We keep getting asked by inspection firms and university labs for a small outdoor robot they can drive around a site and build on. I want us to make a four-wheel skid-steer platform, battery powered, about 100 a year. It has to see ahead by day and night, measure the distance to things in front of it, know where it is and which way it faces, and talk over a wireless network. No cables on the outside.

It carries 30 kg on its back, does 12 km/h on the flat and runs for two hours on a charge. It should climb a 30 degree bank empty and turn on the spot, loaded too if you can manage it. I want 75 mm of clearance under the belly. It lives outside in rain, mud and grit, from -10 to 40 °C. People will drive it off things, so it must survive a 0.9 m drop onto its wheels, empty, and a roll-over shouldn't leave it resting on its body. They'll also reverse it into walls at 1 m/s, and grab it by one handle at the back to drag or lift it, so that has to take 400 N.

One person must be able to lift it into a car, so keep it under 25 kg, and it has to go in a crate that is 650 x 600 x 300 mm inside. Customers will want to get at the battery and swap a drive without stripping the whole robot. We have the usual robot builder's shop: welding, 3D printers, lathes and mills, laser and press brake, and a bench for circuit boards. Outside we can get castings, mouldings, extrusions, heat treatment, grinding, coating and catalogue parts.

## Design

**1. What the drop, the bank and the turn ask**

- I plan on 22 kg empty and 52 kg laden.
- Drop: each wheel absorbs 5.5 kg x 9.81 x 0.9 m = 49 J. A soft tyre of about 70 N/mm turns that into roughly 2600 N. This load sizes the axles, bearings and side walls.
- Bank: 22 x 9.81 x sin 30° = 108 N of pull.
- Turning on the spot: the tyres scrub sideways. Torque per wheel is grip x wheel load x wheelbase / track x tyre radius.
- Wall: I take 1100 N at the handle, an estimate still to be tested.

**2. Tyres that stand proud of the hull**

The tyres are 265 mm across and the hull's deck is at 233 mm. The strap eyes on it reach 249 mm, so the tyres stand 16 mm above everything and take a roll-over. A 200 mm tyre would leave the deck to take it. The soft tyre is also the only spring: suspension would add four sets of links and move the drives.

The wheelbase is 315 mm and the track 450 mm. The short base eases the turn. With 0.65 of grip, each wheel needs 0.65 x 54 N x 0.7 x 0.1325 m = 3.3 N m empty and 7.7 N m laden.

**3. One gearmotor at each wheel**

One motor a side with a chain would need twice the torque from each motor, and a tensioned chain along each wall. Four 42 mm planetary gearmotors of 80 W avoid that.

| | Needed | Given |
|---|---|---|
| Bank, empty | 108 N | 4 x 6.4 / 0.1325 = 193 N peak |
| Turn, empty | 3.3 N m | 6.4 N m peak |
| Turn, laden, dry paving | 7.7 N m | 6.4 N m peak |
| Continuous pull, laden, on paving | 0.03 x 510 N = 15 N | 4 x 0.83 / 0.1325 = 25 N |

At 290 rpm and 24 V the robot does 14.5 km/h. Gearing low enough for the laden turn would bring it to 11.1 km/h at 22.2 V, under the target. I keep the speed.

From its face to its encoder plug, a gearmotor is 124 mm long. Set 22 mm in from the hull's outer face, two of them tail to tail leave 28 mm between them. That sets the hull's width of 320 mm.

**4. Keeping the landing off the gearbox**

A wheel on the gearbox's 10 mm shaft fails: even 30 mm out, 2600 N gives about 790 MPa. Each wheel therefore has its own 20 mm axle in two sealed 6204 bearings, 43.5 mm apart.

- The outer bearing takes 2600 x 73.5 / 43.5 = 4.4 kN, against a static rating of 6.6 kN.
- The axle is 42CrMo4. It is weakest at the shoulder of the 12 mm stub, where 2600 N x 13 mm gives about 200 MPa before notch effects. The sharp corner may treble that, so the steel must be bought tempered, with a yield of about 750 MPa.
- The housing is turned 6061 with a 79 mm flange outside the wall. Its barrel sees about 19 MPa beside the flange.

Axle and gearbox shaft each have their own bearings, so a close socket would make them fight. I give the socket 10.2 mm on the 10 mm shaft and let the key alone drive. The offsets add up to 0.09 mm at worst, and the play is at least 0.10 mm all round. A flexible coupling would be about 30 mm long, and each motor has 14 mm to the hull's middle.

**5. A hull hung on two thick walls**

A folded tub of 3 mm sheet would give an M5 screw under four threads. I use two milled 6061 side plates, 10 mm thick, and pocket them to 3 mm away from the flanges. They take the edge screws of floor, lid and end panels.

- Floor: 5052, 3 mm, which also carries away the motor drivers' heat.
- Lid and end panels: 5052, 2 mm. One lid, rolled at its ridge, has no seam to leak.
- Two folded cross members carry the lid. At worst the whole payload stands on one: 294 N in the middle of a 300 mm span gives about 110 MPa, or 140 if the angle is free to bend sideways too.
- A 30 x 15 mm bar behind the rear panel leads the handle's loads into the side plates. The wall blow bends it by 0.2 mm.
- Four strap eyes, folded from 3 mm stainless sheet and bedded in sealant, sit under the lid's side screws and lead the payload's straps into the side plates. With the whole 294 N on one eye, the bar over its slot sees about 130 MPa and its M4 screw takes about 0.9 kN.

**6. Rain, grit and a view out**

Each drive has a lip seal, an O-ring under its flange and bonded seals under its screws. The lid closes on 3 mm foam squeezed to 2 mm, with spacers at its ten screws. Floor and end panels are bedded in sealant.

Camera, headlights and scanner look through one 3 mm polycarbonate pane, which floats between foam and a frame so that it can grow with heat. The satellite receiver's crown comes through the lid, sealed by a foam ring, with the inertial unit beside it on the same tray.

**7. Power, boards and cables**

The six-cell pack holds 22.2 V x 16 Ah = 355 Wh, as 10 Ah would last only 1.6 h with a fifth kept back. It lies low across the middle, between the front and rear motors, and is 80 mm high, which the free room under the lid allows. At 2 A it charges overnight, in about 9 h. It feeds through a 50 A fuse and a rotary switch at the rear, which is the stop. Nobody reaches that switch at 13 km/h, so the controller stops the motors by itself once the radio link has been silent for 0.5 s, in which the robot still rolls 1.8 m, or 2.1 m at the 15.2 km/h of a full pack. Its braking distance comes on top and is to be worked out; the delay is to be tested. Stopped motors alone let it creep down a bank, so the controller must then also set the parking brakes that section 10 asks for.

Two driver boards lie on heat blocks on the floor. Controller, converter, router and network module sit above on a tray with rubber mounts. Power runs along the right wall and signals along the left. The motors are fixed in the hull, so no cable crosses a turning joint.

**8. Making a hundred a year**

Nothing here repays a mould or a casting die.

- Side plates, lamp carrier: milled. Pocket corners take a normal cutter.
- Sheet pieces: laser cut and folded where needed, with press nuts where a thread is wanted.
- Housings: turned, with gearbox pilot and bearing bore cut in one chucking.
- Axles: turned, keyways cut, seal track hardened, then ground. Undercuts beside the collar let the wheel run out.
- Hubs: turned and broached. Handle beam and heat blocks: sawn and drilled.
- Foam and thermal pads: cut from sheet. Window: routed.
- Circuit boards: placed and reflowed on our own bench.
- Bought: gearmotors, complete wheels, bearings, seals, pack, switch, sensors, router, handle and fasteners.

**9. Assembly and service**

1. Join the finished front and rear panels to the right side plate, add the left one, then the floor.
2. Fit heat blocks, battery tray, fuse, terminal blocks, tray posts, cross members and lid gasket.
3. Build each drive on the bench and pass it in from outside, motor first, through the 54 mm bore.
4. Fit driver boards, sensor bracket and electronics tray, then the harness and pack.
5. Plug in the lid's sensors, close the lid, with the strap eyes under its side screws, and fit the wheels.

For service, ten screws free the lid and open the way to pack and fuses. A drive comes out sideways once it is unplugged and its wheel is off; for a rear one, the electronics tray lifts out first.

**10. Check against the brief**

| Target | Verdict |
|---|---|
| Crate 650 x 600 x 300 mm | Met: 580 x 545 x 265 mm; crosswise once the brakes widen the hull |
| Under 25 kg | Met as drawn: 22 kg, to be weighed. Open with brakes and wider hull, which may add 25 - 22 = 3 kg at most |
| 75 mm clearance | Met: 88 mm under the screw heads |
| 30 kg payload | Met at rest; rough ground to be tested, with deeper cross members, as a jolt of 193 / 140 = 1.4 g can make one yield. It must be strapped on, clear of the sensor plate, as it would slide off a bare lid. Two straps crossed between the four strap eyes pass ahead of the plate |
| 12 km/h | Met at 22.2 V, with about 13.4 km/h; to be tested on a nearly empty pack |
| Two hours | Met by the sum for an assumed mean of 110 W: a lithium pack should keep a fifth back, and 355 Wh x 0.8 / 110 W = 2.6 h. That leaves (284 - 220) / 2 = 32 W for the parking brakes while held open. Steadily at 12 km/h with 30 kg it falls short: motors at 4 x 2.75 A x 15 / 25 x 20 V = 132 W and electronics at 15 W give 284 / 147 = 1.9 h, which calls for a larger pack or gearmotors that lose less. To be tested, at -10 °C too, where a pack gives less |
| 30° bank, empty | Met in torque, for short climbs; grip to be tested |
| Turn on the spot | Met empty; missed with 30 kg on dry paving, where it must turn in arcs. The wider track for the brakes may bring the need down to 7.7 x 450 / 555 = 6.2 N m, but 3 kg more weight would make it 6.6, above the 6.4 given. The wider robot then needs gearmotors geared lower by that much, which still reach 13.4 x 6.4 / 6.6 = 13 km/h |
| 0.9 m drop | Landing on all four wheels, bearings and axle hold; a landing on one wheel, and the bought wheel itself, to be tested. If one wheel takes it all, 2 x 2600 N puts 8.8 kN on its outer bearing, over the 6.6 kN, and up to 3 x 400 = 1200 MPa on the corner of its axle's stub, over the 750, so a stronger bearing and a thicker stub are needed |
| Roll-over | Met: the tyres stand above the deck and its strap eyes |
| Handle 400 N, wall at 1 m/s | Beam holds: even laden, 1100 x √(52 / 22) = 1700 N gives it only 32 MPa; bought handle to be tested. Dragged with its parking brakes on, a robot of 25 kg slides at 0.65 x 25 x 9.81 = 159 N |
| Rain, mud, -10 to 40 °C | To be tested, once the heat in the closed hull at 40 °C is worked out. Below 0 °C the pack must not be charged, so it has to charge indoors |
| Battery and drive access | Met: ten screws to the pack; a drive takes these, its wheel bolt and four more, and a rear one also the electronics tray's four |
| Sight, distance, position, heading, network | All fitted; night view, scanning through the pane and in sunlight, radio range and heading near the motors to be tested |
| No cables outside | Met: every lead runs inside the hull |

Weak spots, all still open:

- There is no parking brake. Switched off on a slope, the robot rolls. Each gearmotor needs a spring-applied brake that holds 6.4 N m at the wheel, as much as the motor can climb with; the hull grows wider for it, and set crosswise in the crate the robot has 650 - 545 = 105 mm for that. The cross members must then be stronger, as 105 mm more span would take them to 140 x 405 / 300 = 189 MPa, about where 5052-H32 yields.
- Slopes and turns are short-time duty, watched by motor current and a thermistor on each can. The bank asks 108 / 4 x 0.1325 = 3.6 N m of motors rated at 0.83; how long they bear it must be settled with their maker.
- Above about 3 N m the key's side push leans the gearbox shaft on the socket wall. The gearmotor must be bought with output ball bearings rated for at least 150 N radial, the key's push at rated torque; short pushes of up to about 540 N are to be tested.

**11. Still able to roll away**

The model that follows has no parking brakes yet, and so keeps the 320 mm wide hull and the weaker cross members. That holds up its release. Still to be worked out are the length that a brake adds to each gearmotor, its supply and release, and the cables' ways in the wider hull.

design.py (build123d, millimetres) builds the pieces and their assembly, and ends with product, the parts list, where each made piece names the folder of its shop programs. Its other words: bodies: what moves as one, the first standing still; joins: how the copies of a body hold; joints: a tree, each at 0 in the pose drawn; holds_by: the pair that keeps a setting, or hand, or load; rolls: how it runs on the floor; cables: drawn only; order: each copy with the way it comes from, and how far; show: about six seconds of the product at work; along: threaded on before the wire is fixed; carries: the load of its use; yearly: how many are made in a year; spec: the ratings, loads, sizes and flows of such a product; drives: what moves each axis; tools: tool points with their payload; tolerances: datums, sizes and fits that matter, by piece. Part 1 of 3:

FILE: design.py
"""Four-wheel skid-steer outdoor platform: a screwed aluminium hull on four gearmotor-driven wheels.

The nose points to -y, and +x is the robot's left side.
"""

import math
from functools import cache

from build123d import *


# ---- Wheel layout
TYRE_D = 265
TRACK = 450
WHEELBASE = 315
FRONT_AXLE_Y = -153
AXLE_YS = (FRONT_AXLE_Y, FRONT_AXLE_Y + WHEELBASE)
MID_Y = FRONT_AXLE_Y + WHEELBASE / 2
AXLE_Z = TYRE_D / 2

# ---- Hull skin
HULL_W = 320
HULL_L = 500
BELLY_Z = 90  # the floor's screw heads leave 88
DECK_Z = 233
NOSE_Z = 197
BEVEL = 9  # the four 45 degree edges at nose and tail
RIDGE_Y = -17
RIDGE_R = 400
SHEET = 2
BEND_R = 2
FLOOR_T = 3
FLOOR_BEND_R = 4
FOAM_T = 3  # the lid's gasket as cut: soft closed-cell EPDM, about 30 kPa
FOAM_GAP = 2  # and as squeezed
GASKET_W = 5  # narrow along the sides, so that it bows the lid by only 0.4 between the screws
GASKET_PAD = 14  # where it widens round a spacer
SEAL_FOAM_T = 3  # the foam of window and receiver as cut
SEAL_GAP = 2  # and as squeezed
LIMITER_D = 6  # spacers in the gaskets, which the screws clamp through
FLANGE_LIMITER_D = 7  # the two on the end panels' flanges, which bridge a press nut's hole
SEAT = SHEET + FOAM_GAP  # depth of the gasket's seat under the skin
SEATS = {-1: FLOOR_T, 1: SEAT}  # depth of side plates and panel flanges under the lower and the upper bevels
LIP = 1.5  # drip edge of lid and floor beyond the end panels
FLANGE = 9.8  # where an end panel's flange stops, along the bevel
EAR_RELIEF = 0.5  # its ears stop so far short of the bends
BEVEL_SCREW = 4.5  # where its screws stand, along the bevel
END_Y = HULL_L / 2
FLOOR_Z = BELLY_Z + FLOOR_T
LID_SLOPE = math.atan2(DECK_Z - NOSE_Z - BEVEL, RIDGE_Y + END_Y - BEVEL)
LID_SCREW_YS = (-122, 104)
FLOOR_SCREW_YS = (-210, -105, 0, 105, 210)

# ---- Side plates
WALL_T = 10
WALL_X = HULL_W / 2 - WALL_T
EDGE_X = HULL_W / 2 - WALL_T / 2
WALL_RIM = 14
POCKET_DEPTH = 7
POCKET_R = 8.5
POCKETS = ((-234, -195, 0), (-67, -27, 0), (-15, 46, 0), (73, 120, 0), (128, 196, 83), (204, 234, 55))  # from y, to y, height above the belly
EDGE_THREAD = 9.5
WALL_THREAD = 7
SADDLE_YS = (-109, -21, 60)
SADDLE_Z = 179

# ---- Front panel
LAMP_D = 24
LAMP_X = -86
LAMP_ZS = (168, 138)
PORT_D = 28
PORT_AT = (-41.5, 167)
SLOT_SIZE = (117, 25)
SLOT_AT = (41.5, 166)
WINDOW_SCREW_X = 104
WINDOW_SCREW_ZS = (186.5, 123)
CARRIER_SCREWS = [(-WINDOW_SCREW_X, z) for z in WINDOW_SCREW_ZS]
FRAME_SCREWS = [(WINDOW_SCREW_X, z) for z in WINDOW_SCREW_ZS] + [(0, WINDOW_SCREW_ZS[0]), (0, 136.5)]
WINDOW_SIZE = (228, 75)
WINDOW_Z = 153
PANE_T = 3
PANE_HOLE = LIMITER_D + 1  # lets the pane grow with the heat
FRAME_DEPTH = SHEET + SEAL_GAP + PANE_T
FRAME_Y = -END_Y + FRAME_DEPTH
LAMP_L = 18
LAMP_RING = (20, 2)  # an O-ring springs each lamp against the pane
LAMP_RING_GAP = 1.6
CARRIER_SIZE = (42, 20)  # width and depth
CARRIER_THREAD = 10
LAMP_SEAT = (LAMP_D + 0.2, LAMP_L - SHEET + LAMP_RING_GAP)
LEAD_HOLE = 8

# ---- Rear panel and its fittings
FITTING_X = 112  # charging socket on the left, power switch on the right
FITTING_Z = 172  # knob and cap lie 13 inside the tread, and behind the line from the lid's edge to the handle
FITTING_FLANGE = (32, 3)
FITTING_HOLES = 24
FITTING_D = 22
KNOB = (27, 9, 20)  # diameter, and how far its disc and its bar stand off the panel
HANDLE_Z = 131
HANDLE_HOLES = 132
HANDLE_SIZE = (154, 43, 24)
HANDLE_FOOT = 8
BEAM_SIZE = (30, 15)  # depth and height of the bar behind the handle; a blow bends it by 0.2, so that the panel takes little
BEAM_HOLES = 16
BEAM_THREAD = 12
ANTENNA_AT = (88, 109)
ANTENNA_HOLE = 6.5  # RP-SMA bulkhead jack

# ---- Sensor plate and what hangs under it
PLATE_SIZE = (116, 86, 3)
PLATE_Y = 107
PLATE_HOLES = (100, 70)
PLATE_WASHER = (3.2, 9, 1)  # seals a screw's hole in the lid, and lets the opening drain under the plate
PLATE_Z = DECK_Z + PLATE_WASHER[2]
SKY_D = 56
SKY_Y = 117
HANGER_HOLES = (78, 20)
HANGER_L = 16  # the receiver's crown stands 1.5 above the deck
RECEIVER_SIZE = (61, 19.5)
CROWN_D = 46  # the receiver's top, which passes the lid
RECEIVER_TRAY_SIZE = (92, 78)
RECEIVER_TRAY_Z = DECK_Z - SHEET - HANGER_L
IMU_SIZE = (34, 14, 10)
IMU_Y = 77
IMU_HOLES = 24

# ---- Cross members
MEMBER_YS = (-97, 45)
MEMBER_SIZE = 20
TAB_SIZE = (26, 14)
TAB_HOLES = (11, 20)
ACCESS = (7, 12)  # a way for the driver to the board's screws below: its diameter, and where it stands on the flange

# ---- Strap eyes, under the lid's side screws
EYE_SIZE = (40, 17, 16)  # along the hull, across it, and height, which stays 16 below the tyres' tops
EYE_T = 3
EYE_SLOT = (27, 4, 9)  # length, height, and where its middle stands; passes a 25 mm strap

# ---- Wheel drive, along the axle from the hull's outer face
MOTOR_D = 42
GEARBOX_L = 39
CAN_L = 67
ENCODER_L = 14
MOTOR_SHAFT = (10, 22)
MOTOR_FIT = 0.02  # the gearbox's shaft and pilot are h7, and the pilot sits in H7
MOTOR_PILOT = (25, 2.5)
MOTOR_PCD = 35
MOTOR_KEY = (3, 16)  # DIN 6885
MOTOR_KEY_Z = 12.5
MOTOR_Z = -22
FLANGE_D = 79
FLANGE_T = 6
FLANGE_PCD = 64
WALL_BORE = 54
SPIGOT_D = WALL_BORE - 0.04
COUNTERBORE = (8, 3)
HOUSING_L = 51.5
BEARING = (20, 47, 14)  # 6204-2RS, C0 6.6 kN, a sliding fit in its H7 bore
BEARING_RINGS = (28.6, 29.2)  # where inner and outer ring part
JOURNAL_D = BEARING[0] + 0.01  # k6
BEARING_ZS = (-15.5, 28)  # the outer one takes 1.7 times the wheel's load, 4.4 kN in a landing
ABUTMENT = (41, 1)  # the housing's shoulder for the inner bearing's outer ring
END_PLAY = 0.25
CIRCLIP_T = 1.75  # DIN 472 47
CIRCLIP_WIDTHS = (4.4, 6.4)  # of its ring and its lugs
BORE_GROOVE = (49.5, 1.85)
SEAL_Z = BEARING_ZS[1] + BEARING[2] + END_PLAY + CIRCLIP_T
SEAL_W = 7  # lip seal 20 x 47 x 7, in the bearings' bore
SEAL_GRIP = (0.25, 0.12)  # how far its lips and its jacket are squeezed
TRACK_D = BEARING[0] - 0.1  # h11; the outer bearing slips over it
O_RING = (71, 2)  # in the side plate, round the flange's screws
O_GROOVE = (2.8, 1.5)
BONDED_SEAL = (5.7, 9, 1)  # under their heads
AXLE_END = -18
COLLAR_D = 26  # each bearing is pressed from its own end up to this collar
COLLAR_ZS = (BEARING_ZS[0] + BEARING[2], BEARING_ZS[1])
UNDERCUT = (19.4, 1.5)  # the grinding wheel's run-out on either side of the collar
SOCKET_PLAY = 0.1  # all round the gearbox's shaft, which runs in its own bearings and drives by the key alone
SOCKET = (MOTOR_SHAFT[0] + 2 * SOCKET_PLAY, 17)  # H7; no wider, since its wall backs the shaft against the key's push at peak torque
SOCKET_PILOT = (SOCKET[0] - 0.2, 22)
SOCKET_KEYWAY = (MOTOR_KEY[0] + 0.1, 6.4)  # width and reach from the axis: the key, tight in the shaft, slides and rocks in it
SOCKET_RELIEF = (13.4, 4)  # the slotting tool and its chips run out into it
STUB_D = 12
STUB_FIT = 0.03
STUB_ZS = (52, 73)
WHEEL_KEY = (4, 16)  # DIN 6885
WHEEL_KEY_Z = 62.5
KEY_DEPTHS = (2.5, 1.8)  # in the axle and in the hub
END_THREAD = (5, 12)
RETAINER = (24, 4)
CHAMFER = 0.5
EDGE = 0.3

# ---- Wheel, along the axle from the middle of the tyre; points are (radius, z)
WHEEL_Z = (TRACK - HULL_W) / 2
RIM_BORE = 20  # the stock wheel's plain bore
HUB_D = RIM_BORE + 0.08  # knurled, and pressed in
HUB_L = 24
HUB_Z = STUB_ZS[0] - WHEEL_Z
HUB_FLANGE = (26, 2)
HUB_LAND = (10, 2)  # too small for the axle, so that the wheel goes on one way only
HUB_PROUD = 0.1  # the wheel bolt clamps the hub and not the nylon
BEAD_R = 50.8  # 4 inch bead seat
BEAD_GRIP = 0.3
RIM_R = 61
RIM_HALF = 40
WELL_R = 36  # the well that lets the tyre over the lip
RIM_BED = [(WELL_R, 15), (BEAD_R, 20), (BEAD_R, 32), (57.5, 33.5), (RIM_R, 37.5)]
RIM_FACE = [(58.5, RIM_HALF), (55.5, 36.8), (47.6, 35), (47.2, 22), (WELL_R - 3, 17.2)]
WEB_ZS = (0, 3.5)
BOSS_R = 15.5
BOSS_ZS = (-11, 13)
RIBS = 5
RIB_T = 3.6
RIB_TOP = 33
VALVE_Z = 9.5
VALVE_HOLE = 10.5  # TR87
CARCASS = [(64, 41.5), (72, 45), (85, 46.5), (99, 43.8), (110, 36), (117.5, 25.5), (122, 13), (123.5, 0)]
CASING = [(60, 29), (67, 37), (85, 42), (102, 36), (112, 24.5), (118.5, 0)]  # the inside of the tyre
LUG_TOPS = [(106, 47.5), (113.5, 45.5), (121, 39), (127.5, 27.5), (131.3, 14), (TYRE_D / 2, 0)]
SIDEWALL_RIDGES = [(96, 44.5, 1.1), (69, 43.7, 0.9)]  # each with its own radius
MOULD_SEAM = 0.6  # radius of the bead round the middle of the tread
TREAD_PITCHES = 13
# Half a lug and half its groove: how far round the tyre, and how far across the lug in half widths
LUG = [(8, -1), (9.5, -0.6), (7, -0.25), (7, 0.25), (9.5, 0.6), (8, 1)]
LUG_GROOVE = [(2.5, -1.1), (2.5, -0.5), (1, -0.3), (1, 0.3), (2.5, 0.5), (2.5, 1.1)]
SHOULDER_LUG = [(7, -1), (5, 1)]
SHOULDER_SIPE = [(0.8, -1.1), (0.8, 1.1)]
GROOVE_DEPTH = 3.5
CENTRE_SPAN = (-16, 16)  # each lug's span across the tread
PAIRED_SPAN = (7, 33)
SHOULDER_SPANS = ((34, 49), (39, 49))
WHEEL_TURNS = (37, 0, 205, 100)

# ---- On the floor
FLOOR_POST = 12
FLOOR_POST_THREAD = 5
SHELF_Z = BELLY_Z + FLOOR_POST
SHELF_XS = (-82, 122)
SHELF_YS = (-238, -183)
SHELF_NOTCH = (-70, -220)  # passes the lamp carrier
SCREEN_X = -10
SCREEN_Z = 184
SHELF_SCREWS = [(x, y) for x in (-76, 104) for y in (-214, -196)]
CAMERA_SIZE = (58, 30, 86)
CAMERA_Y = -221
CAMERA_HOLES = 36
SCANNER_SIZE = (50, 50, 72)
SCANNER_Y = -212
SCANNER_HOLES = 40
BATTERY_SIZE = (182, 72, 80)
PAD_T = 10
BATTERY_Z = FLOOR_Z + SHEET + PAD_T
BAY_SIZE = (194, 84, 30)
CUSHION_SIZE = (56, 16, 5)  # the pack squeezes each by 1
BAY_HOLES = (150, 40)
BAY_RELIEF = 4
STRAP_X = 50
STRAP = (20, 1.5)
BLOCK_XS = {"plus": -110, "minus": -132}
BLOCK_Y = -74
BLOCK_SIZE = (16, 68, 22)
BLOCK_PITCH = 12
FUSE_AT = (-86, BLOCK_Y)
FUSE_PORTS = (28, -18, -28)  # pack, switch, charger
BLOCK_HOLES = 48

# ---- Boards and the electronics tray
BOARD_T = 1.6
BOARD_MARGIN = 4.5
BOARD_R = 3
POWER_PINS = {"XT60": (7.2, 4.5), "XT30": (5, 2.7)}  # pitch and hole
DRIVER_SIZE = (130, 64)
DRIVER_Y = 80  # ahead of and behind the middle of the wheelbase
DRIVER_STAYS = [(-11, -11), (11, -11)]  # screws that hold the board's middle down on its thermal pad
HEAT_BLOCK_SIZE = (116, 14, 7)
HEAT_BLOCK_Y = 5
HEAT_BLOCK_HOLES = 76
THERMAL_PAD_T = 2.5  # the board squeezes it to 2
POST_L = 50
BUFFER = 15
TRAY_Z = FLOOR_Z + POST_L + BUFFER
TRAY_SIZE = (240, 170)
TRAY_Y = 152
TRAY_NOTCH = (98, 200)  # passes switch and charging socket
POSTS = [(x, y) for x in (-80, 80) for y in (73, 208)]
GROMMET_D = 30
GROMMET_SIZE = (24, 37, 2.2)  # its bore passes an eight-way plug; flange diameter and thickness
GROMMETS = [(-6, MID_Y + DRIVER_Y + 24), (-6, AXLE_YS[1])]
TRAY_POST = 8
CONTROLLER_SIZE = (104, 90)
CONTROLLER_AT = (66, 122)
CONVERTER_SIZE = (72, 54)
CONVERTER_AT = (-66, 106)
NETWORK_SIZE = (60, 34, 16)
NETWORK_AT = (-56, 160)
ROUTER_SIZE = (84, 50, 20)
ROUTER_AT = (-12, 208)
UNIT_HOLES = 40
# Keyed sockets on the boards: reference, kind, x, y, turn. Pin 1 of an XT socket, at its cut corners, is minus
DRIVER_SOCKETS = [("J1", "XT60", 0, -22, 180), ("J2", "XT30", 38.5, 24, 0), ("J3", "XT30", -38.5, 24, 180), ("J4", "XH8", 0, 24, 0)]
CONVERTER_SOCKETS = [("J1", "XT30", -29, 0, 270), ("J2", "XH4", 30, -9, 90), ("J3", "XH2", 30, 9, 90)]
CONTROLLER_SOCKETS = [
    *[(f"J{k + 1}", kind, 35, -30 + 9 * k, 0) for k, kind in enumerate(("XH8", "XH2", "XH6", "XH2", "XH6", "XH2", "XH4"))],
    ("J8", "XH4", -36, -25, 0), ("J9", "XH8", -36, -13.5, 0), ("J10", "XH6", -36, 5, 0), ("J11", "XH6", -36, 18, 0), ("J12", "XH6", -36, 30, 0),
    ("J13", "XH4", 8, 38, 0), ("J14", "XH4", 8, -38, 0),
]
SOCKET_SIZES = {"XT60": (15.5, 8.2, 21), "XT30": (10.2, 5.2, 16), **{f"XH{n}": (2.5 * n + 2.4, 5.8, 10) for n in (2, 4, 6, 8)}}

# ---- Fasteners
CLEAR = {3: 3.4, 4: 4.5, 5: 5.5, 6: 6.6}
PITCH = {3: 0.5, 4: 0.7, 5: 0.8, 6: 1}
CLINCH = {3: (4.2, 6.3, 1.5), 4: (5.4, 7.9, 2)}  # hole, body and height
LOCK_NUTS = {3: (5.5, 2.4, 4)}  # across the flats, height of the hexagon and in all

X, Y, Z = Vector(1, 0, 0), Vector(0, 1, 0), Vector(0, 0, 1)
UP = (Align.CENTER, Align.CENTER, Align.MIN)
DOWN = (Align.CENTER, Align.CENTER, Align.MAX)
SIDES = (-1, 1)


# ======== Layout helpers

def facing(point, normal, x_dir=None):
    """A place whose z axis is the normal."""
    return Location(Plane(point, x_dir=x_dir, z_dir=normal))


def grid(width, depth, x=0, y=0):
    return [(x + i * width / 2, y + j * depth / 2) for i in SIDES for j in SIDES]


def pair(width, x=0, y=0):
    return [(x + i * width / 2, y) for i in SIDES]


def bolt_circle(diameter):
    return grid(diameter / math.sqrt(2), diameter / math.sqrt(2))


def board_holes(size, x=0, y=0):
    return grid(size[0] - 2 * BOARD_MARGIN, size[1] - 2 * BOARD_MARGIN, x, y)


def face_z(end, level):
    """Where a bevel meets the end face. End -1 is the nose and 1 the tail; level -1 is below and 1 above."""
    return BELLY_Z + BEVEL if level < 0 else NOSE_Z if end < 0 else DECK_Z - BEVEL


def bevel(end, level, along, depth=0):
    """(y, z) along a bevel from the end face, and under its skin."""
    return end * (END_Y - (along + depth) / math.sqrt(2)), face_z(end, level) + level * (along - depth) / math.sqrt(2)


def on_bevel(x, end, level, depth=0):
    return facing((x, *bevel(end, level, BEVEL_SCREW, depth)), (0, end, level), X)


def on_lid(x, y, depth=0):
    slope = LID_SLOPE * (y < RIDGE_Y)
    return Location((x, y, DECK_Z - (RIDGE_Y - y) * math.tan(slope)), (math.degrees(slope), 0, 0)) * Pos(0, 0, -depth)


def on_end(end, x, z, depth=0):
    return facing((x, end * (END_Y - depth), z), Y * end, X)


def under_floor(x, y):
    return facing((x, y, BELLY_Z), -Z, X)


def inset(path, depths):
    """The path moved to its right, each side by its own depth."""
    ways = [(Vector(b) - Vector(a)).normalized() for a, b in zip(path, path[1:])]
    normals = [Vector(way.Y, -way.X) for way in ways]
    points = [Vector(path[0]) + normals[0] * depths[0]]
    for corner, way, n0, n1, d0, d1 in zip(path[1:], ways, normals, normals[1:], depths, depths[1:]):
        points.append(Vector(corner) + n0 * d0 + way * ((d1 - d0 * n0.dot(n1)) / way.dot(n1)))
    return [(p.X, p.Y) for p in (*points, Vector(path[-1]) + normals[-1] * depths[-1])]


def outline(points, radii=(), plane=Plane.XY):
    """A closed sketch through the points, each corner rounded by its radius."""
    with BuildSketch(plane) as shape:
        with BuildLine():
            Polyline(*points, close=True)
        make_face()
        for point, radius in zip(points, radii):
            if radius:
                fillet(shape.vertices().sort_by_distance(Vector(point))[0], radius)
    return shape.sketch


def bent_section(path, thickness, radii, plane=Plane.YZ):
    """A sheet's section: the path is its outer face, the radii are those inside its bends."""
    inner = inset(path, [thickness] * len(path))
    return outline([*path, *inner[::-1]], [0, *(r + thickness for r in radii), 0, 0, *radii[::-1], 0], plane)


def turned(*points):
    """Half a section, (radius, z), to revolve about z."""
    return outline(points, plane=Plane.XZ)


def ring_section(bore, outside, z0, z1, edge=EDGE):
    r0, r1 = bore / 2, outside / 2
    return turned((r0 + edge, z0), (r1 - edge, z0), (r1, z0 + edge), (r1, z1 - edge), (r1 - edge, z1), (r0 + edge, z1), (r0, z1 - edge), (r0, z0 + edge))


def both_sides(points):
    """Half a wheel section, run on through its mirror image."""
    return [*points, *((r, -z) for r, z in points[::-1] if z)]


def bore(places, diameter, depth):
    """Flat-bottomed holes down from each place, in the part being built."""
    with Locations(*places):
        Cylinder(diameter / 2, depth, align=DOWN, mode=Mode.SUBTRACT)


def tapped(places, size, depth):
    """Blind threads with the core hole that runs on under them."""
    bore(places, size, depth)
    bore(places, size - PITCH[size], depth + 2 * PITCH[size])


TOP_SKIN = [(-END_Y + BEVEL, NOSE_Z + BEVEL), (RIDGE_Y, DECK_Z), (END_Y - BEVEL, DECK_Z)]
BOTTOM_SKIN = [(END_Y - BEVEL, BELLY_Z), (-END_Y + BEVEL, BELLY_Z)]
EDGE_SCREW_Z = {end: (face_z(end, -1) + face_z(end, 1)) / 2 for end in SIDES}
MEMBERS = [on_lid(0, y, SHEET) for y in MEMBER_YS]
BEAM_Y = END_Y - SHEET - BEAM_SIZE[0] / 2
BEAM_SCREWS = pair(BEAM_HOLES, BEAM_Y, HANDLE_Z)
FLANGE_SCREWS = [(y + u, AXLE_Z + v) for y in AXLE_YS for u, v in bolt_circle(FLANGE_PCD)]
DRIVERS = [Location((0, MID_Y + end * DRIVER_Y, SHELF_Z), (0, 0, 90 - 90 * end)) for end in SIDES]
DRIVER_SCREWS = [(x, MID_Y + end * (DRIVER_Y + y)) for end in SIDES for x, y in board_holes(DRIVER_SIZE) + DRIVER_STAYS]
FLOOR_POSTS = SHELF_SCREWS + DRIVER_SCREWS
ACCESS_HOLES = pair(DRIVER_SIZE[0] - 2 * BOARD_MARGIN, 0, ACCESS[1])
HEAT_BLOCK_SCREWS = [hole for end in SIDES for hole in pair(HEAT_BLOCK_HOLES, 0, MID_Y + end * (DRIVER_Y + HEAT_BLOCK_Y))]
BLOCKS = [(x, BLOCK_Y) for x in BLOCK_XS.values()]
BLOCK_SCREWS = [(x, y + side * BLOCK_HOLES / 2) for x, y in (*BLOCKS, FUSE_AT) for side in SIDES]
BAY_SCREWS = grid(*BAY_HOLES, 0, MID_Y)
SENSOR_SCREWS = pair(CAMERA_HOLES, PORT_AT[0], CAMERA_Y) + pair(SCANNER_HOLES, SLOT_AT[0], SCANNER_Y)
PLATE_SCREWS = grid(*PLATE_HOLES, 0, PLATE_Y)
HANGERS = grid(*HANGER_HOLES, 0, SKY_Y)
RECEIVER_SCREWS = [(0, SKY_Y), *pair(IMU_HOLES, 0, IMU_Y)]
TRAY_POSTS = board_holes(CONTROLLER_SIZE, *CONTROLLER_AT) + board_holes(CONVERTER_SIZE, *CONVERTER_AT)
UNIT_SCREWS = pair(UNIT_HOLES, *NETWORK_AT) + pair(UNIT_HOLES, *ROUTER_AT)
FITTING_SCREWS = [hole for side in SIDES for hole in grid(FITTING_HOLES, FITTING_HOLES, side * FITTING_X, FITTING_Z)]


def bevel_screws(ends, levels, xs):
    return [on_bevel(x, end, level) for end in ends for level in levels for x in xs]


def flange_holes(end, depth=0):
    """The middle of an end panel's two flanges."""
    return [on_bevel(0, end, level, seat + depth) for level, seat in SEATS.items()]


def edge_screws(side):
    """Where the skin's screws enter the edge of one side plate."""
    x = side * EDGE_X
    return [
        *[on_bevel(x, end, level, seat) for end in SIDES for level, seat in SEATS.items()],
        *[on_end(end, x, EDGE_SCREW_Z[end], SHEET) for end in SIDES],
        *[on_lid(x, y, SEAT) for y in LID_SCREW_YS],
        *[under_floor(x, y) * Pos(0, 0, -FLOOR_T) for y in FLOOR_SCREW_YS],
    ]


def tab_screws(side, lift=0):
    return [member * facing((side * (WALL_X - lift), y, TAB_SIZE[1] / 2 - MEMBER_SIZE), X * -side) for member in MEMBERS for y in TAB_HOLES]


def saddles(side):
    return [facing((side * WALL_X, y, SADDLE_Z), X * -side, Z) for y in SADDLE_YS]


# ======== Hull

def wall_outline():
    """The side plate's corners (y, z), clockwise from the middle of the belly. Floor and gasket lie on its edge without a step."""
    nose, tail = [bevel(-1, level, 0) for level in SIDES], [bevel(1, level, 0) for level in (1, -1)]
    skin = [(0, BELLY_Z), BOTTOM_SKIN[1], *nose, *TOP_SKIN, *tail, BOTTOM_SKIN[0], (0, BELLY_Z)]
    half = [FLOOR_T, FLOOR_T, SHEET, SEAT, SEAT]
    return inset(skin, half + half[::-1])[1:-1]


def wall_profile():
    half = [FLOOR_BEND_R, 1, 1, BEND_R]
    return outline(wall_outline(), [*half, RIDGE_R - SEAT, *half[::-1]])


def wall_pockets():
    low = FLOOR_Z + WALL_RIM
    high = lambda y: on_lid(0, y).position.Z - SEAT - WALL_RIM - 1
    return [outline([(y0, z), (y1, z), (y1, high(y1)), (y0, high(y0))], [POCKET_R] * 4) for y0, y1, lift in POCKETS for z in [max(low, BELLY_Z + lift)]]


@cache
def make_side_plate_left():
    with BuildPart() as plate:
        inside = Plane.YZ.offset(WALL_X)
        extrude(inside * wall_profile(), amount=WALL_T, dir=X)
        for pocket in wall_pockets():
            extrude(inside * pocket, amount=POCKET_DEPTH, dir=X, mode=Mode.SUBTRACT)
        with BuildSketch(inside):
            with Locations(*[(y, AXLE_Z) for y in AXLE_YS]):
                Circle(WALL_BORE / 2)
            with Locations(*FLANGE_SCREWS):
                Circle(5 / 2)  # tapped M5
            with Locations(*BEAM_SCREWS):
                Circle(CLEAR[5] / 2)
        extrude(amount=WALL_T, mode=Mode.SUBTRACT)
        with BuildSketch(inside.offset(WALL_T)):
            with Locations(*[(y, AXLE_Z) for y in AXLE_YS]):
                Circle(O_RING[0] / 2 + O_GROOVE[0])
                Circle(O_RING[0] / 2, mode=Mode.SUBTRACT)
        extrude(amount=-O_GROOVE[1], mode=Mode.SUBTRACT)
        chamfer([e for e in plate.edges().filter_by(GeomType.CIRCLE) if abs(e.radius - WALL_BORE / 2) < 0.01], EDGE)
        tapped(edge_screws(1), 4, EDGE_THREAD)
        tapped(tab_screws(1) + saddles(1), 3, WALL_THREAD)
    return plate.part


def make_side_plate_right():
    with BuildPart() as plate:
        mirror(make_side_plate_left(), about=Plane.YZ)
    return plate.part


def make_floor():
    with BuildPart() as floor:
        extrude(bent_section([bevel(1, -1, -LIP), *BOTTOM_SKIN, bevel(-1, -1, -LIP)], FLOOR_T, [FLOOR_BEND_R] * 2), amount=HULL_W / 2, both=True)
        bore(bevel_screws(SIDES, [-1], (-EDGE_X, 0, EDGE_X)), CLEAR[4], FLOOR_T)
        walls = [(side * EDGE_X, y) for side in SIDES for y in FLOOR_SCREW_YS]
        bore([under_floor(*at) for at in walls + BAY_SCREWS + BLOCK_SCREWS + POSTS], CLEAR[4], FLOOR_T)
        bore([under_floor(*at) for at in HEAT_BLOCK_SCREWS], CLEAR[3], FLOOR_T)
        bore([under_floor(*at) for at in FLOOR_POSTS], CLINCH[3][0], FLOOR_T)
    return floor.part


def lid_screws():
    return [on_lid(side * EDGE_X, y) for side in SIDES for y in LID_SCREW_YS]


def make_lid():
    with BuildPart() as lid:
        extrude(bent_section([bevel(-1, 1, -LIP), *TOP_SKIN, bevel(1, 1, -LIP)], SHEET, [BEND_R, RIDGE_R - SHEET, BEND_R]), amount=HULL_W / 2, both=True)
        bore(bevel_screws(SIDES, [1], (-EDGE_X, 0, EDGE_X)) + lid_screws(), CLEAR[4], SHEET)
        bore([on_lid(0, SKY_Y)], CROWN_D + 1, SHEET)
        bore([on_lid(*at) for at in HANGERS], CLEAR[3], SHEET)
        bore([on_lid(*at) for at in PLATE_SCREWS], CLINCH[3][0], SHEET)
    return lid.part


def make_lid_gasket():
    """One frame of foam on the side plates and the panels' flanges"""
    path = inset([bevel(-1, 1, -0.5), *TOP_SKIN, bevel(1, 1, -0.5)], [SEAT - FOAM_T] * 4)
    reach = END_Y - BEVEL - GASKET_W
    with BuildPart() as gasket:
        extrude(bent_section(path, FOAM_T, [FOAM_T, RIDGE_R - SEAT, FOAM_T]), amount=HULL_W / 2, both=True)
        bore(bevel_screws(SIDES, [1], (-EDGE_X, EDGE_X)) + lid_screws(), LIMITER_D, SEAT)
        bore(bevel_screws(SIDES, [1], [0]), FLANGE_LIMITER_D, SEAT)
        for screw, (y0, y1) in zip(LID_SCREW_YS, ((-reach, RIDGE_Y + 10), (RIDGE_Y, reach))):
            with BuildSketch(on_lid(0, screw)):
                with Locations((0, (y0 + y1) / 2 - screw)):
                    RectangleRounded(HULL_W - 2 * GASKET_W, y1 - y0, 3)
                with Locations(*pair(HULL_W)):
                    RectangleRounded(2 * WALL_T, GASKET_PAD, 3, mode=Mode.SUBTRACT)
            extrude(amount=-WALL_T, mode=Mode.SUBTRACT)
    return gasket.part


def end_panel(end):
    """A blank end panel. Its ears cover the side plates' ends; its flanges butt between the plates, flush with their edges, under the lips of lid and floor."""
    corners = {level: bevel(end, level, -seat, seat) for level, seat in SEATS.items()}
    path = [bevel(end, end, FLANGE, SEATS[end]), corners[end], corners[-end], bevel(end, -end, FLANGE, SEATS[-end])]
    low, high = (corners[level][1] - level * ((BEND_R + SHEET) * math.tan(math.radians(45 / 2)) + EAR_RELIEF) for level in SIDES)
    with BuildPart() as panel:
        extrude(bent_section(path, SHEET, [BEND_R] * 2), amount=WALL_X, both=True)
        with Locations(on_end(end, 0, (low + high) / 2)):
            Box(HULL_W, high - low, SHEET, align=DOWN)
        bore(flange_holes(end), CLINCH[4][0], SHEET)
        bore([on_end(end, side * EDGE_X, EDGE_SCREW_Z[end]) for side in SIDES], CLEAR[4], SHEET)
    return panel.part


def sight_holes(lamp_d):
    with BuildSketch() as holes:
        with Locations(*[(LAMP_X, z) for z in LAMP_ZS]):
            Circle(lamp_d / 2)
        with Locations(PORT_AT):
            Circle(PORT_D / 2)
        with Locations(SLOT_AT):
            SlotOverall(*SLOT_SIZE)
    return holes.sketch


def make_front_panel():
    with BuildPart() as panel:
        add(end_panel(-1))
        extrude(Plane.XZ.offset(END_Y) * sight_holes(LAMP_D), amount=SHEET, dir=Y, mode=Mode.SUBTRACT)
        bore([on_end(-1, *at) for at in CARRIER_SCREWS + FRAME_SCREWS], CLEAR[3], SHEET)
    return panel.part


def make_rear_panel():
    with BuildPart() as panel:
        add(end_panel(1))
        bore([on_end(1, side * FITTING_X, FITTING_Z) for side in SIDES], FITTING_D + 0.5, SHEET)
        bore([on_end(1, *at) for at in FITTING_SCREWS], CLINCH[3][0], SHEET)
        bore([on_end(1, *at) for at in pair(HANDLE_HOLES, 0, HANDLE_Z)], CLEAR[6], SHEET)
        bore([on_end(1, *ANTENNA_AT)], ANTENNA_HOLE, SHEET)
    return panel.part


def make_handle_beam():
    """Takes the handle's screws, and leads a pull or a blow on the handle into the side plates"""
    with BuildPart() as beam:
        Box(2 * WALL_X, *BEAM_SIZE)
        tapped([facing((x, BEAM_SIZE[0] / 2, 0), Y) for x, _ in pair(HANDLE_HOLES)], 6, BEAM_THREAD)
        tapped([facing((side * WALL_X, y, 0), X * side) for side in SIDES for y, _ in pair(BEAM_HOLES)], 5, BEAM_THREAD)
    return beam.part


def make_cross_member():
    """An angle that the lid lies on, with a tab at each end"""
    reach, high = TAB_SIZE
    with BuildPart() as member:
        extrude(bent_section([(0, -MEMBER_SIZE), (0, 0), (MEMBER_SIZE, 0)], SHEET, [BEND_R]), amount=WALL_X - SHEET - BEND_R, both=True)
        extrude(bent_section([(WALL_X, reach), (WALL_X, 0), (-WALL_X, 0), (-WALL_X, reach)], SHEET, [BEND_R] * 2, Plane.XY.offset(-MEMBER_SIZE)), amount=high, dir=Z)
        bore([facing((side * WALL_X, y, high / 2 - MEMBER_SIZE), X * side) for side in SIDES for y in TAB_HOLES], CLEAR[3], SHEET)
        bore(ACCESS_HOLES, ACCESS[0], SHEET)
    return member.part


def make_strap_eye():
    """Ties the payload down. A screw of the lid holds it at the origin, and its slotted leg stands toward +x"""
    width, depth, high = EYE_SIZE
    length, gap, middle = EYE_SLOT
    edge = WALL_T / 2
    with BuildPart() as eye:
        extrude(bent_section([(depth - edge, high), (depth - edge, 0), (-edge, 0)], EYE_T, [EYE_T], Plane.XZ), amount=width / 2, both=True)
        fillet(eye.edges().filter_by(Axis.X).group_by(Axis.Z)[-1], 4)
        with BuildSketch(Plane.YZ.offset(depth - edge)):
            with Locations((0, middle)):
                SlotOverall(length, gap)
        extrude(amount=-EYE_T, mode=Mode.SUBTRACT)
        bore([(0, 0, EYE_T)], CLEAR[4], EYE_T)
    return eye.part


# ======== Window and lamps; these flat pieces are drawn as seen from the front, z toward the nose

def window_blank():
    with BuildSketch() as blank:
        with Locations((0, WINDOW_Z)):
            RectangleRounded(*WINDOW_SIZE, 3)
    return blank.sketch


def spacer_ways(diameter):
    """Room for the window's spacers; the top row opens to the edge."""
    with BuildSketch() as ways:
        for x, z in CARRIER_SCREWS + FRAME_SCREWS:
            with Locations((x, z)):
                Circle(diameter / 2)
                if z == WINDOW_SCREW_ZS[0]:
                    Rectangle(diameter, diameter, align=(Align.CENTER, Align.MIN))
    return ways.sketch


def make_window():
    """Floats between gasket and frame; the screws pass it in spacers."""
    with BuildPart() as pane:
        extrude(window_blank(), amount=-PANE_T)
        extrude(spacer_ways(PANE_HOLE), amount=-PANE_T, mode=Mode.SUBTRACT)
    return pane.part


def make_window_gasket():
    """Squeezed by a third between panel and pane"""
    with BuildPart() as gasket:
        with BuildSketch():
            with Locations((0, WINDOW_Z - 0.5)):
                RectangleRounded(WINDOW_SIZE[0], WINDOW_SIZE[1] - 1, 2)
            add(sight_holes(LAMP_D + 1), mode=Mode.SUBTRACT)
            add(spacer_ways(LIMITER_D), mode=Mode.SUBTRACT)
        extrude(amount=SEAL_FOAM_T)
    return gasket.part


def make_window_frame():
    """Backs the pane"""
    with BuildPart() as frame:
        extrude(window_blank(), amount=-SHEET)
        extrude(sight_holes(LAMP_D + 0.5), amount=-SHEET, mode=Mode.SUBTRACT)
        bore(CARRIER_SCREWS + FRAME_SCREWS, CLEAR[3], SHEET)
    return frame.part


def carrier_blank():
    with BuildSketch() as blank:
        with Locations(((CARRIER_SIZE[0] - WINDOW_SIZE[0]) / 2, WINDOW_Z)):
            RectangleRounded(CARRIER_SIZE[0], WINDOW_SIZE[1], 3)
    return blank.sketch


def make_lamp_carrier():
    """Holds both headlights against the pane and takes their heat"""
    lamps = [(LAMP_X, z) for z in LAMP_ZS]
    with BuildPart() as carrier:
        extrude(carrier_blank(), amount=-CARRIER_SIZE[1])
        bore(lamps, *LAMP_SEAT)
        chamfer([e for e in carrier.edges().filter_by(GeomType.CIRCLE).group_by(Axis.Z)[-1] if e.radius > LAMP_D / 2], EDGE)
        bore(lamps, LEAD_HOLE, CARRIER_SIZE[1])
        tapped(CARRIER_SCREWS, 3, CARRIER_THREAD)
    return carrier.part


def make_sensor_bracket():
    """A shelf for camera and scanner, with a bright screen behind the slot."""
    (x0, x1), (y0, y1), (notch_x, notch_y) = SHELF_XS, SHELF_YS, SHELF_NOTCH
    with BuildPart() as bracket:
        extrude(bent_section([(y1, SCREEN_Z), (y1, SHELF_Z), (y0, SHELF_Z)], SHEET, [BEND_R], Plane.YZ.offset(SCREEN_X)), amount=x1 - SCREEN_X, dir=X)
        wing = y1 - 4 * SHEET  # stops short of the bend
        corners = [(x0, wing), (x0, notch_y), (notch_x, notch_y), (notch_x, y0), (SCREEN_X, y0), (SCREEN_X, wing)]
        extrude(outline(corners, [3] * 4, Plane.XY.offset(SHELF_Z)), amount=SHEET, dir=Z)
        bore([(x, y, SHELF_Z + SHEET) for x, y in SHELF_SCREWS + SENSOR_SCREWS], CLEAR[3], SHEET)
    return bracket.part


# ======== Sensor plate

def make_sensor_plate():
    with BuildPart() as plate:
        with BuildSketch():
            with Locations((0, PLATE_Y)):
                RectangleRounded(*PLATE_SIZE[:2], 6)
            with Locations((0, SKY_Y)):
                Circle(SKY_D / 2, mode=Mode.SUBTRACT)
            with Locations(*PLATE_SCREWS, *HANGERS):
                Circle(CLEAR[3] / 2, mode=Mode.SUBTRACT)
        extrude(amount=PLATE_SIZE[2])
    return plate.part


def make_receiver_tray():
    """Carries the satellite receiver and the inertial unit under the lid"""
    with BuildPart() as tray:
        with BuildSketch():
            with Locations((0, PLATE_Y + 1)):
                RectangleRounded(*RECEIVER_TRAY_SIZE, 8)
        extrude(amount=-SHEET)
        bore(HANGERS + RECEIVER_SCREWS, CLEAR[3], SHEET)
    return tray.part


def make_receiver_seal():
    """Squeezed by a third between the receiver's shoulder and the lid"""
    with BuildPart() as seal:
        Cylinder(RECEIVER_SIZE[0] / 2 + 1, SEAL_FOAM_T, align=UP)
        Cylinder(CROWN_D / 2, SEAL_FOAM_T, align=UP, mode=Mode.SUBTRACT)
    return seal.part


# ======== Battery bay and electronics

def make_battery_tray():
    length, width, high = BAY_SIZE
    turn = SHEET + BEND_R
    trough = lambda half: [(half, high), (half, 0), (-half, 0), (-half, high)]
    with BuildPart() as tray:
        extrude(bent_section(trough(width / 2), SHEET, [BEND_R] * 2), amount=length / 2 - turn - BAY_RELIEF, both=True)
        extrude(bent_section(trough(length / 2), SHEET, [BEND_R] * 2, Plane.XZ), amount=width / 2 - turn - BAY_RELIEF, both=True)
        with BuildSketch():
            Rectangle(length - 2 * turn, width - 2 * turn)
            with Locations(*grid(length - 2 * turn, width - 2 * turn)):
                Circle(BAY_RELIEF, mode=Mode.SUBTRACT)
        extrude(amount=SHEET)
        bore([(x, y, SHEET) for x, y in grid(*BAY_HOLES)], CLINCH[4][0], SHEET)
        with BuildSketch(Plane.XZ):
            with Locations(*pair(2 * STRAP_X, 0, SHEET + PAD_T - STRAP[1] / 2)):
                SlotOverall(STRAP[0] + 5, 2 * STRAP[1])
        extrude(amount=width, both=True, mode=Mode.SUBTRACT)
    return tray.part


def make_battery_pad():
    with BuildPart() as pad:
        with BuildSketch():
            RectangleRounded(BATTERY_SIZE[0] - 2, BATTERY_SIZE[1] - 2, 5)
            with Locations(*grid(*BAY_HOLES)):
                Circle(6, mode=Mode.SUBTRACT)
        extrude(amount=PAD_T)
    return pad.part


def make_battery_cushion():
    """Keeps the pack off the tray's walls."""
    with BuildPart() as cushion:
        with BuildSketch():
            RectangleRounded(*CUSHION_SIZE[:2], 2)
        extrude(amount=CUSHION_SIZE[2])
    return cushion.part


def make_electronics_tray():
    """Unplugged, it lifts out with all that it carries."""
    front, back = (TRAY_Y + end * TRAY_SIZE[1] / 2 for end in SIDES)
    half = [(TRAY_SIZE[0] / 2, front), (TRAY_SIZE[0] / 2, TRAY_NOTCH[1]), TRAY_NOTCH, (TRAY_NOTCH[0], back)]
    with BuildPart() as tray:
        extrude(outline([*half, *((-x, y) for x, y in half[::-1])], [6] * 8), amount=SHEET, dir=-Z)
        bore(POSTS, CLEAR[4], SHEET)
        bore(TRAY_POSTS, CLINCH[3][0], SHEET)
        bore(UNIT_SCREWS, CLEAR[3], SHEET)
        bore(GROMMETS, GROMMET_D, SHEET)
    return tray.part


def make_heat_block():
    """Leads the bridges' heat into the floor."""
    with BuildPart() as block:
        Box(*HEAT_BLOCK_SIZE, align=DOWN)
        bore(pair(HEAT_BLOCK_HOLES), 3, HEAT_BLOCK_SIZE[2])
    return block.part


def make_thermal_pad():
    with BuildPart() as pad:
        with BuildSketch():
            RectangleRounded(*HEAT_BLOCK_SIZE[:2], 1)
        extrude(amount=THERMAL_PAD_T)
    return pad.part


def bare_board(size, sockets, stays=()):
    with BuildPart() as board:
        with BuildSketch():
            RectangleRounded(*size, BOARD_R)
            with Locations(*board_holes(size), *stays):
                Circle(1.6, mode=Mode.SUBTRACT)
            for _, kind, x, y, turn in sockets:
                if kind in POWER_PINS:
                    with Locations(Location((x, y), turn)), Locations(*pair(POWER_PINS[kind][0])):
                        Circle(POWER_PINS[kind][1] / 2, mode=Mode.SUBTRACT)
        extrude(amount=BOARD_T)
    return board.part


def make_driver_board():
    return bare_board(DRIVER_SIZE, DRIVER_SOCKETS, DRIVER_STAYS)


def make_controller_board():
    return bare_board(CONTROLLER_SIZE, CONTROLLER_SOCKETS)


def make_converter_board():
    return bare_board(CONVERTER_SIZE, CONVERTER_SOCKETS)


# ======== Wheel drive; z runs outward along the axle from the hull's outer face

def housing_profiles():
    """Outside of the housing from the gearbox's face outward, and its inside from the nose back."""
    c, z0, z1, shoulder = CHAMFER, MOTOR_Z, HOUSING_L, BEARING_ZS[0]
    spigot, flange, barrel, seat = SPIGOT_D / 2, FLANGE_D / 2, WALL_BORE / 2, BEARING[1] / 2
    abutment, floor, pilot = ABUTMENT[0] / 2, shoulder - ABUTMENT[1], MOTOR_PILOT[0] / 2
    outside = [(spigot - 1, z0), (spigot, z0 + 1), (spigot, 0), (flange - c, 0), (flange, c), (flange, FLANGE_T - c), (flange - c, FLANGE_T),
               (barrel, FLANGE_T), (barrel, z1 - 1), (barrel - 1, z1)]
    inside = [(seat + EDGE, z1), (seat, z1 - 1), (seat, shoulder), (abutment, shoulder), (abutment, floor), (pilot, floor), (pilot, z0 + c), (pilot + c, z0)]
    return outside, inside


def make_bearing_housing():
    """Carries gearmotor, bearings and seal in bores that are cut in one chucking, so that the gearbox's shaft stays clear of the axle's socket."""
    outside, inside = housing_profiles()
    with BuildPart() as housing:
        revolve(turned(*outside, *inside), Axis.Z)
        bore([(0, 0, SEAL_Z)], *BORE_GROOVE)
        screws = [(x, y, BEARING_ZS[0]) for x, y in bolt_circle(MOTOR_PCD)]
        bore(screws, CLEAR[4], BEARING_ZS[0] - MOTOR_Z)
        bore(screws, *COUNTERBORE)
        bore([(x, y, FLANGE_T) for x, y in bolt_circle(FLANGE_PCD)], CLEAR[5], FLANGE_T)
    return housing.part


TRACK_Z = BEARING_ZS[1] + BEARING[2]
UNDERCUT_ZS = (COLLAR_ZS[0] - UNDERCUT[1], COLLAR_ZS[1])
RELIEF_Z = AXLE_END + SOCKET[1]


def axle_profiles():
    """From the motor's end to the collar, and from the wheel's end to the collar."""
    c, collar, journal, track, stub = CHAMFER, COLLAR_D / 2, JOURNAL_D / 2, TRACK_D / 2, (STUB_D - STUB_FIT) / 2
    (z0, z1), (shoulder, end) = COLLAR_ZS, STUB_ZS
    inner = [(journal - c, AXLE_END), (journal, AXLE_END + 3 * c), (journal, z0), (collar - EDGE, z0), (collar, z0 + EDGE)]
    outer = [(stub - c, end), (stub, end - c), (stub, shoulder), (track - c, shoulder), (track, shoulder - 2 * c), (track, TRACK_Z + c), (journal, TRACK_Z),
             (journal, z1), (collar - EDGE, z1), (collar, z1 - EDGE)]
    return inner, outer


def make_axle():
    inner, outer = axle_profiles()
    with BuildPart() as axle:
        revolve(turned((0, AXLE_END), *inner, *outer[::-1], (0, STUB_ZS[1])), Axis.Z)
        with BuildSketch(*[Plane.XY.offset(z) for z in UNDERCUT_ZS]):
            Circle(COLLAR_D / 2)
            Circle(UNDERCUT[0] / 2, mode=Mode.SUBTRACT)
        extrude(amount=UNDERCUT[1], mode=Mode.SUBTRACT)
        for hole in (SOCKET_PILOT, SOCKET):
            bore([facing((0, 0, AXLE_END), -Z)], *hole)
        bore([facing((0, 0, RELIEF_Z), -Z)], *SOCKET_RELIEF)
        chamfer(axle.edges().group_by(Axis.Z)[0].sort_by(SortBy.RADIUS)[0], CHAMFER)
        with Locations((0, 0, AXLE_END)):
            Box(SOCKET_KEYWAY[1], SOCKET_KEYWAY[0], SOCKET[1], align=(Align.MIN, Align.CENTER, Align.MIN), mode=Mode.SUBTRACT)
        with BuildSketch(Plane.YZ.offset(STUB_D / 2)):
            with Locations((0, WHEEL_KEY_Z)):
                SlotOverall(WHEEL_KEY[1], WHEEL_KEY[0], rotation=90)
        extrude(amount=-KEY_DEPTHS[0], mode=Mode.SUBTRACT)
        tapped([(0, 0, STUB_ZS[1])], *END_THREAD)
    return axle.part


# ======== Hub; z runs outward from the middle of the tyre

def hub_profiles():
    """Outside of the hub from its outer end, and its inside from the flange."""
    z0, z1, sleeve, flange, seat, land = HUB_Z, HUB_Z + HUB_L, HUB_D / 2, HUB_FLANGE[0] / 2, STUB_D / 2, HUB_LAND[0] / 2
    outside = [(sleeve - EDGE, z1), (sleeve, z1 - 1), (sleeve, z0 + HUB_FLANGE[1]), (flange, z0 + HUB_FLANGE[1]), (flange, z0)]
    inside = [(seat + CHAMFER, z0), (seat, z0 + CHAMFER), (seat, z1 - HUB_LAND[1]), (land, z1 - HUB_LAND[1]), (land, z1)]
    return outside, inside


def make_hub():
    """Fits the stock wheel to the keyed axle; the rim lies between its flange and the retainer"""
    outside, inside = hub_profiles()
    with BuildPart() as hub:
        revolve(turned(*outside, *inside), Axis.Z)
        with Locations((0, 0, HUB_Z)):
            Box(STUB_D / 2 + KEY_DEPTHS[1], WHEEL_KEY[0], HUB_L, align=(Align.MIN, Align.CENTER, Align.MIN), mode=Mode.SUBTRACT)
    return hub.part


def make_wheel_retainer():
    """Draws the hub against the axle's shoulder."""
    with BuildPart() as retainer:
        Cylinder(RETAINER[0] / 2, RETAINER[1], align=UP)
        bore([(0, 0, RETAINER[1])], CLEAR[5], RETAINER[1])
    return retainer.part


# ======== The bought wheel, which comes with tyre and tube on its rim

def rim_bed():
    """The tyre's side of the rim, from the outer lip to the inner one."""
    half = [(RIM_R, RIM_HALF), *RIM_BED[::-1]]
    return both_sides(half)

def make_rim():
    (web0, web1), (boss0, boss1), hub = WEB_ZS, BOSS_ZS, RIM_BORE / 2
    barrel, recess, floor = RIM_FACE[-1][0] - 0.4, RETAINER[0] / 2 + 0.3, HUB_Z + HUB_L - HUB_PROUD
    points = [*rim_bed(), *[(r, -z) for r, z in RIM_FACE], (barrel, web0), (BOSS_R + 0.3, web0), (BOSS_R, boss0), (hub + CHAMFER, boss0), (hub, boss0 + CHAMFER),
              (hub, floor), (recess, floor), (recess, boss1), (BOSS_R, boss1), (BOSS_R + 0.3, web1), (barrel, web1), *RIM_FACE[::-1]]
    soft = lambda r, z: 0 if r < BOSS_R + 0.1 or r == RIM_R else 1 if r < barrel + 0.1 or abs(z) == RIM_HALF else 2
    with BuildPart() as ribs:
        with BuildSketch(Plane.XY.offset(web1 - 1)):
            with PolarLocations(BEAD_R * 0.62, RIBS, 180 / RIBS):
                Rectangle(BEAD_R * 0.74, RIB_T)
        extrude(amount=RIB_TOP, taper=0.8)
        with BuildSketch(Plane.XY.offset(web0 + 1)):
            with PolarLocations(BEAD_R * 0.54, RIBS, 180 / RIBS):
                Rectangle(BEAD_R * 0.56, RIB_T - 1)
        extrude(amount=boss0 - web0 - 1, taper=0.8)
        root, seat = BOSS_R - 1, RIM_FACE[2][0] + 1
        revolve(turned((root, boss0 + 1), (barrel + 2, boss0 + 1), (barrel + 2, RIM_BED[0][1] + 1), (seat, RIM_BED[1][1] + 1), (seat, RIB_TOP), (root, boss1 - 2)), Axis.Z, mode=Mode.INTERSECT)
    with BuildPart() as rim:
        revolve(outline(points, [soft(*p) for p in points], Plane.XZ), Axis.Z)
        add(ribs.part)
        bore([facing((WELL_R + 1, 0, VALVE_Z), X)], VALVE_HOLE, 6)
    return rim.part


def tread_band(sunk):
    """The band that the lugs are cut from, its top sunk by so much."""
    root, side = LUG_TOPS[0][0] - 7, CARCASS[3][1] + 1
    with BuildPart() as band:
        with BuildSketch(Plane.XZ):
            with BuildLine():
                crown = Spline(*both_sides([(r - sunk * (r - root) / (TYRE_D / 2 - root), z * (1 - sunk / 60)) for r, z in LUG_TOPS]))
                Polyline(crown @ 1, (root, -side), (root, side), crown @ 0)
            make_face()
        revolve(axis=Axis.Z)
    return band.part


def lug_row(spans, lug, groove):
    """Grooved lugs across the tread at +x, one over each span of z."""
    def prisms(half):
        whole = [*half, *((-v, k) for v, k in half[::-1])]
        return [Solid.extrude(outline([(v, (z0 + z1 + k * (z1 - z0)) / 2) for v, k in whole], plane=Plane.YZ.offset(LUG_TOPS[0][0] - 4)).face(), X * TYRE_D / 4) for z0, z1 in spans]

    with BuildPart() as grooves:
        add(prisms(groove))
        add(tread_band(GROOVE_DEPTH), mode=Mode.SUBTRACT)
    with BuildPart() as row:
        add(prisms(lug))
        add(tread_band(0), mode=Mode.INTERSECT)
        add(grooves.part, mode=Mode.SUBTRACT)
    return row.part


def make_tyre():
    """Rows of one and of two lugs take turns, each with a lug on either shoulder."""
    twice = lambda span: [(side * span[0], side * span[1]) for side in SIDES]
    rows = [[lug_row(spans, LUG, LUG_GROOVE), lug_row(twice(shoulder), SHOULDER_LUG, SHOULDER_SIPE)] for spans, shoulder in zip(([CENTRE_SPAN], twice(PAIRED_SPAN)), SHOULDER_SPANS)]
    with BuildPart() as tyre:
        with BuildSketch(Plane.XZ):
            with BuildLine():
                wall = Spline(*both_sides(CARCASS))
                Polyline(wall @ 0, *both_sides([(RIM_R + 0.5, RIM_HALF - 2), RIM_BED[3], (BEAD_R - BEAD_GRIP, RIM_BED[2][1])]), wall @ 1)
            make_face()
            for r, z, radius in SIDEWALL_RIDGES:
                with Locations(*both_sides([(r, z)])):
                    Circle(radius)
            with Locations(CARCASS[-1]):
                Circle(MOULD_SEAM)
        revolve(axis=Axis.Z)
        for k, row in enumerate(rows):
            with PolarLocations(0, TREAD_PITCHES, k * 180 / TREAD_PITCHES):
                add(row)
        with BuildSketch(Plane.XZ):
            with BuildLine():
                casing = Spline(*both_sides(CASING))
                Polyline(casing @ 0, *both_sides([(BEAD_R + 0.1, 25), (WELL_R, 25)]), casing @ 1)
            make_face()
        revolve(axis=Axis.Z, mode=Mode.SUBTRACT)
    return tyre.part


def make_inner_tube():
    """Inflated, with its bent valve."""
    with BuildPart() as tube:
        for wall, mode in ((0.2, Mode.ADD), (1.4, Mode.SUBTRACT)):
            with BuildSketch(Plane.XZ):
                with BuildLine():
                    crown = Spline(*both_sides([(r - wall * (r - 85) / 35, z * (1 - wall / 40)) for r, z in CASING]))
                    Polyline(crown @ 0, *both_sides([(BEAD_R + wall, 24 - wall), (BEAD_R + wall, 19.5 - wall), (WELL_R + wall, 14.5 - wall)]), crown @ 1)
                make_face()
            revolve(axis=Axis.Z, mode=mode)
        with Locations(facing((WELL_R + 1, 0, VALVE_Z), -X)):
            Cylinder(VALVE_HOLE / 2 - 0.1, 7, align=UP)
        with BuildLine(Plane.XZ) as stem:
            FilletPolyline((WELL_R - 5, VALVE_Z), (23, VALVE_Z), (36, 32), radius=4)
        with BuildSketch(Plane((WELL_R - 5, 0, VALVE_Z), z_dir=X)):
            Circle(2.8)
        sweep(path=stem.wire())
        with Locations(facing((35, 0, 30.3), (13, 0, 32 - VALVE_Z))):
            Cylinder(4, 10, align=UP)
    return tube.part


# ======== Bought drive parts; the gearmotor's face is z = 0

def make_gearbox():
    with BuildPart() as box:
        Cylinder(MOTOR_D / 2, GEARBOX_L, align=DOWN)
        chamfer(box.edges().filter_by(GeomType.CIRCLE), CHAMFER)
        Cylinder((MOTOR_PILOT[0] - MOTOR_FIT) / 2, MOTOR_PILOT[1], align=UP)
        bore(bolt_circle(MOTOR_PCD), 4, 8)
        bore([(0, 0, MOTOR_PILOT[1])], MOTOR_SHAFT[0] + 0.1, 12)
    return box.part


def make_motor():
    with BuildPart() as motor:
        with Locations((0, 0, -GEARBOX_L)):
            Cylinder(MOTOR_D / 2, CAN_L, align=DOWN)
        chamfer(motor.edges().filter_by(GeomType.CIRCLE), 1)
        with Locations((MOTOR_D / 2, 0, 4.5 - GEARBOX_L - CAN_L)):
            Box(6, 6, 9)  # brush terminals
    return motor.part


def make_encoder():
    with BuildPart() as encoder:
        with Locations((0, 0, -GEARBOX_L - CAN_L)):
            Cylinder(MOTOR_D / 2 - 2, ENCODER_L, align=DOWN)
        fillet(encoder.edges().group_by(Axis.Z)[0], 2)
        with Locations((-4, 0, -GEARBOX_L - CAN_L - ENCODER_L)):
            Box(18, 6, 4, align=DOWN)  # keyed six-way plug
    return encoder.part


def make_gearmotor_shaft():
    diameter, length = MOTOR_SHAFT[0] - MOTOR_FIT, MOTOR_SHAFT[1]
    with BuildPart() as shaft:
        revolve(turned((0, -9), (diameter / 2, -9), (diameter / 2, length - CHAMFER), (diameter / 2 - CHAMFER, length), (0, length)), Axis.Z)
        with BuildSketch(Plane.YZ.offset(MOTOR_SHAFT[0] / 2)):
            with Locations((0, MOTOR_KEY_Z)):
                SlotOverall(MOTOR_KEY[1], MOTOR_KEY[0], rotation=90)
        extrude(amount=-0.6 * MOTOR_KEY[0], mode=Mode.SUBTRACT)
    return shaft.part


def make_thermistor():
    with BuildPart() as sensor:
        with Locations((-MOTOR_D / 2 - 1.5, 0, -GEARBOX_L - CAN_L / 2)):
            Box(4, 8, 14)
        Cylinder(MOTOR_D / 2, 2 * CAN_L, align=DOWN, mode=Mode.SUBTRACT)
    return sensor.part


def make_key(size, length):
    with BuildPart() as key:
        with BuildSketch():
            SlotOverall(length, size)
        extrude(amount=size)
    return key.part


def make_ring(inside, outside, width, edge=EDGE):
    with BuildPart() as ring:
        revolve(ring_section(inside, outside, 0, width, edge), Axis.Z)
    return ring.part


def make_lip_seal():
    """Free of its bore and shaft, with the dust lip outward."""
    shaft, outside, width = TRACK_D / 2 - SEAL_GRIP[0], BEARING[1] / 2 + SEAL_GRIP[1], SEAL_W
    with BuildPart() as seal:
        revolve(turned((outside - 0.4, 0), (outside, 0.7), (outside, width - 0.7), (outside - 0.4, width), (shaft + 1.5, width), (shaft, 6.6), (shaft, 6.2),
                       (shaft + 1.4, 5), (shaft, 2), (shaft + 1.6, 0.4), (shaft + 2.4, 1), (shaft + 2.1, 5), (outside - 1.5, 5), (outside - 1.5, 0)), Axis.Z)
    return seal.part


def make_o_ring(inside, cord):
    with BuildPart() as ring:
        Torus((inside + cord) / 2, cord / 2)
    return ring.part


def make_bore_circlip():
    """Seated on the groove's floor."""
    floor, gap, (width, lug) = BORE_GROOVE[0] / 2, BORE_GROOVE[0] / 5, CIRCLIP_WIDTHS
    with BuildPart() as clip:
        with BuildSketch():
            Circle(floor)
            Circle(floor - lug, mode=Mode.SUBTRACT)
            with Locations((0, -floor)):
                Rectangle(3 * gap, 2 * floor, mode=Mode.INTERSECT)
            add(Face(Wire.make_circle(floor), [Wire.make_circle(floor - width)]))
            with Locations((0, -floor)):
                Rectangle(gap, 2 * floor, mode=Mode.SUBTRACT)
            with Locations(*pair(2 * gap, 0, -math.sqrt((floor - lug / 2) ** 2 - gap**2))):
                Circle(lug / 5, mode=Mode.SUBTRACT)
        extrude(amount=CIRCLIP_T)
    return clip.part


# ======== Bought fittings of the panels; z points out of the panel's face

def make_headlight_lens():
    with BuildPart() as lens:
        Cylinder(LAMP_D / 2, 4, align=DOWN)
        chamfer(lens.edges().group_by(Axis.Z)[-1], CHAMFER)
        with BuildSketch():  # the groove between bezel and lens
            Circle(LAMP_D / 2 - 2)
            Circle(LAMP_D / 2 - 2.6, mode=Mode.SUBTRACT)
        extrude(amount=-1, mode=Mode.SUBTRACT)
    return lens.part
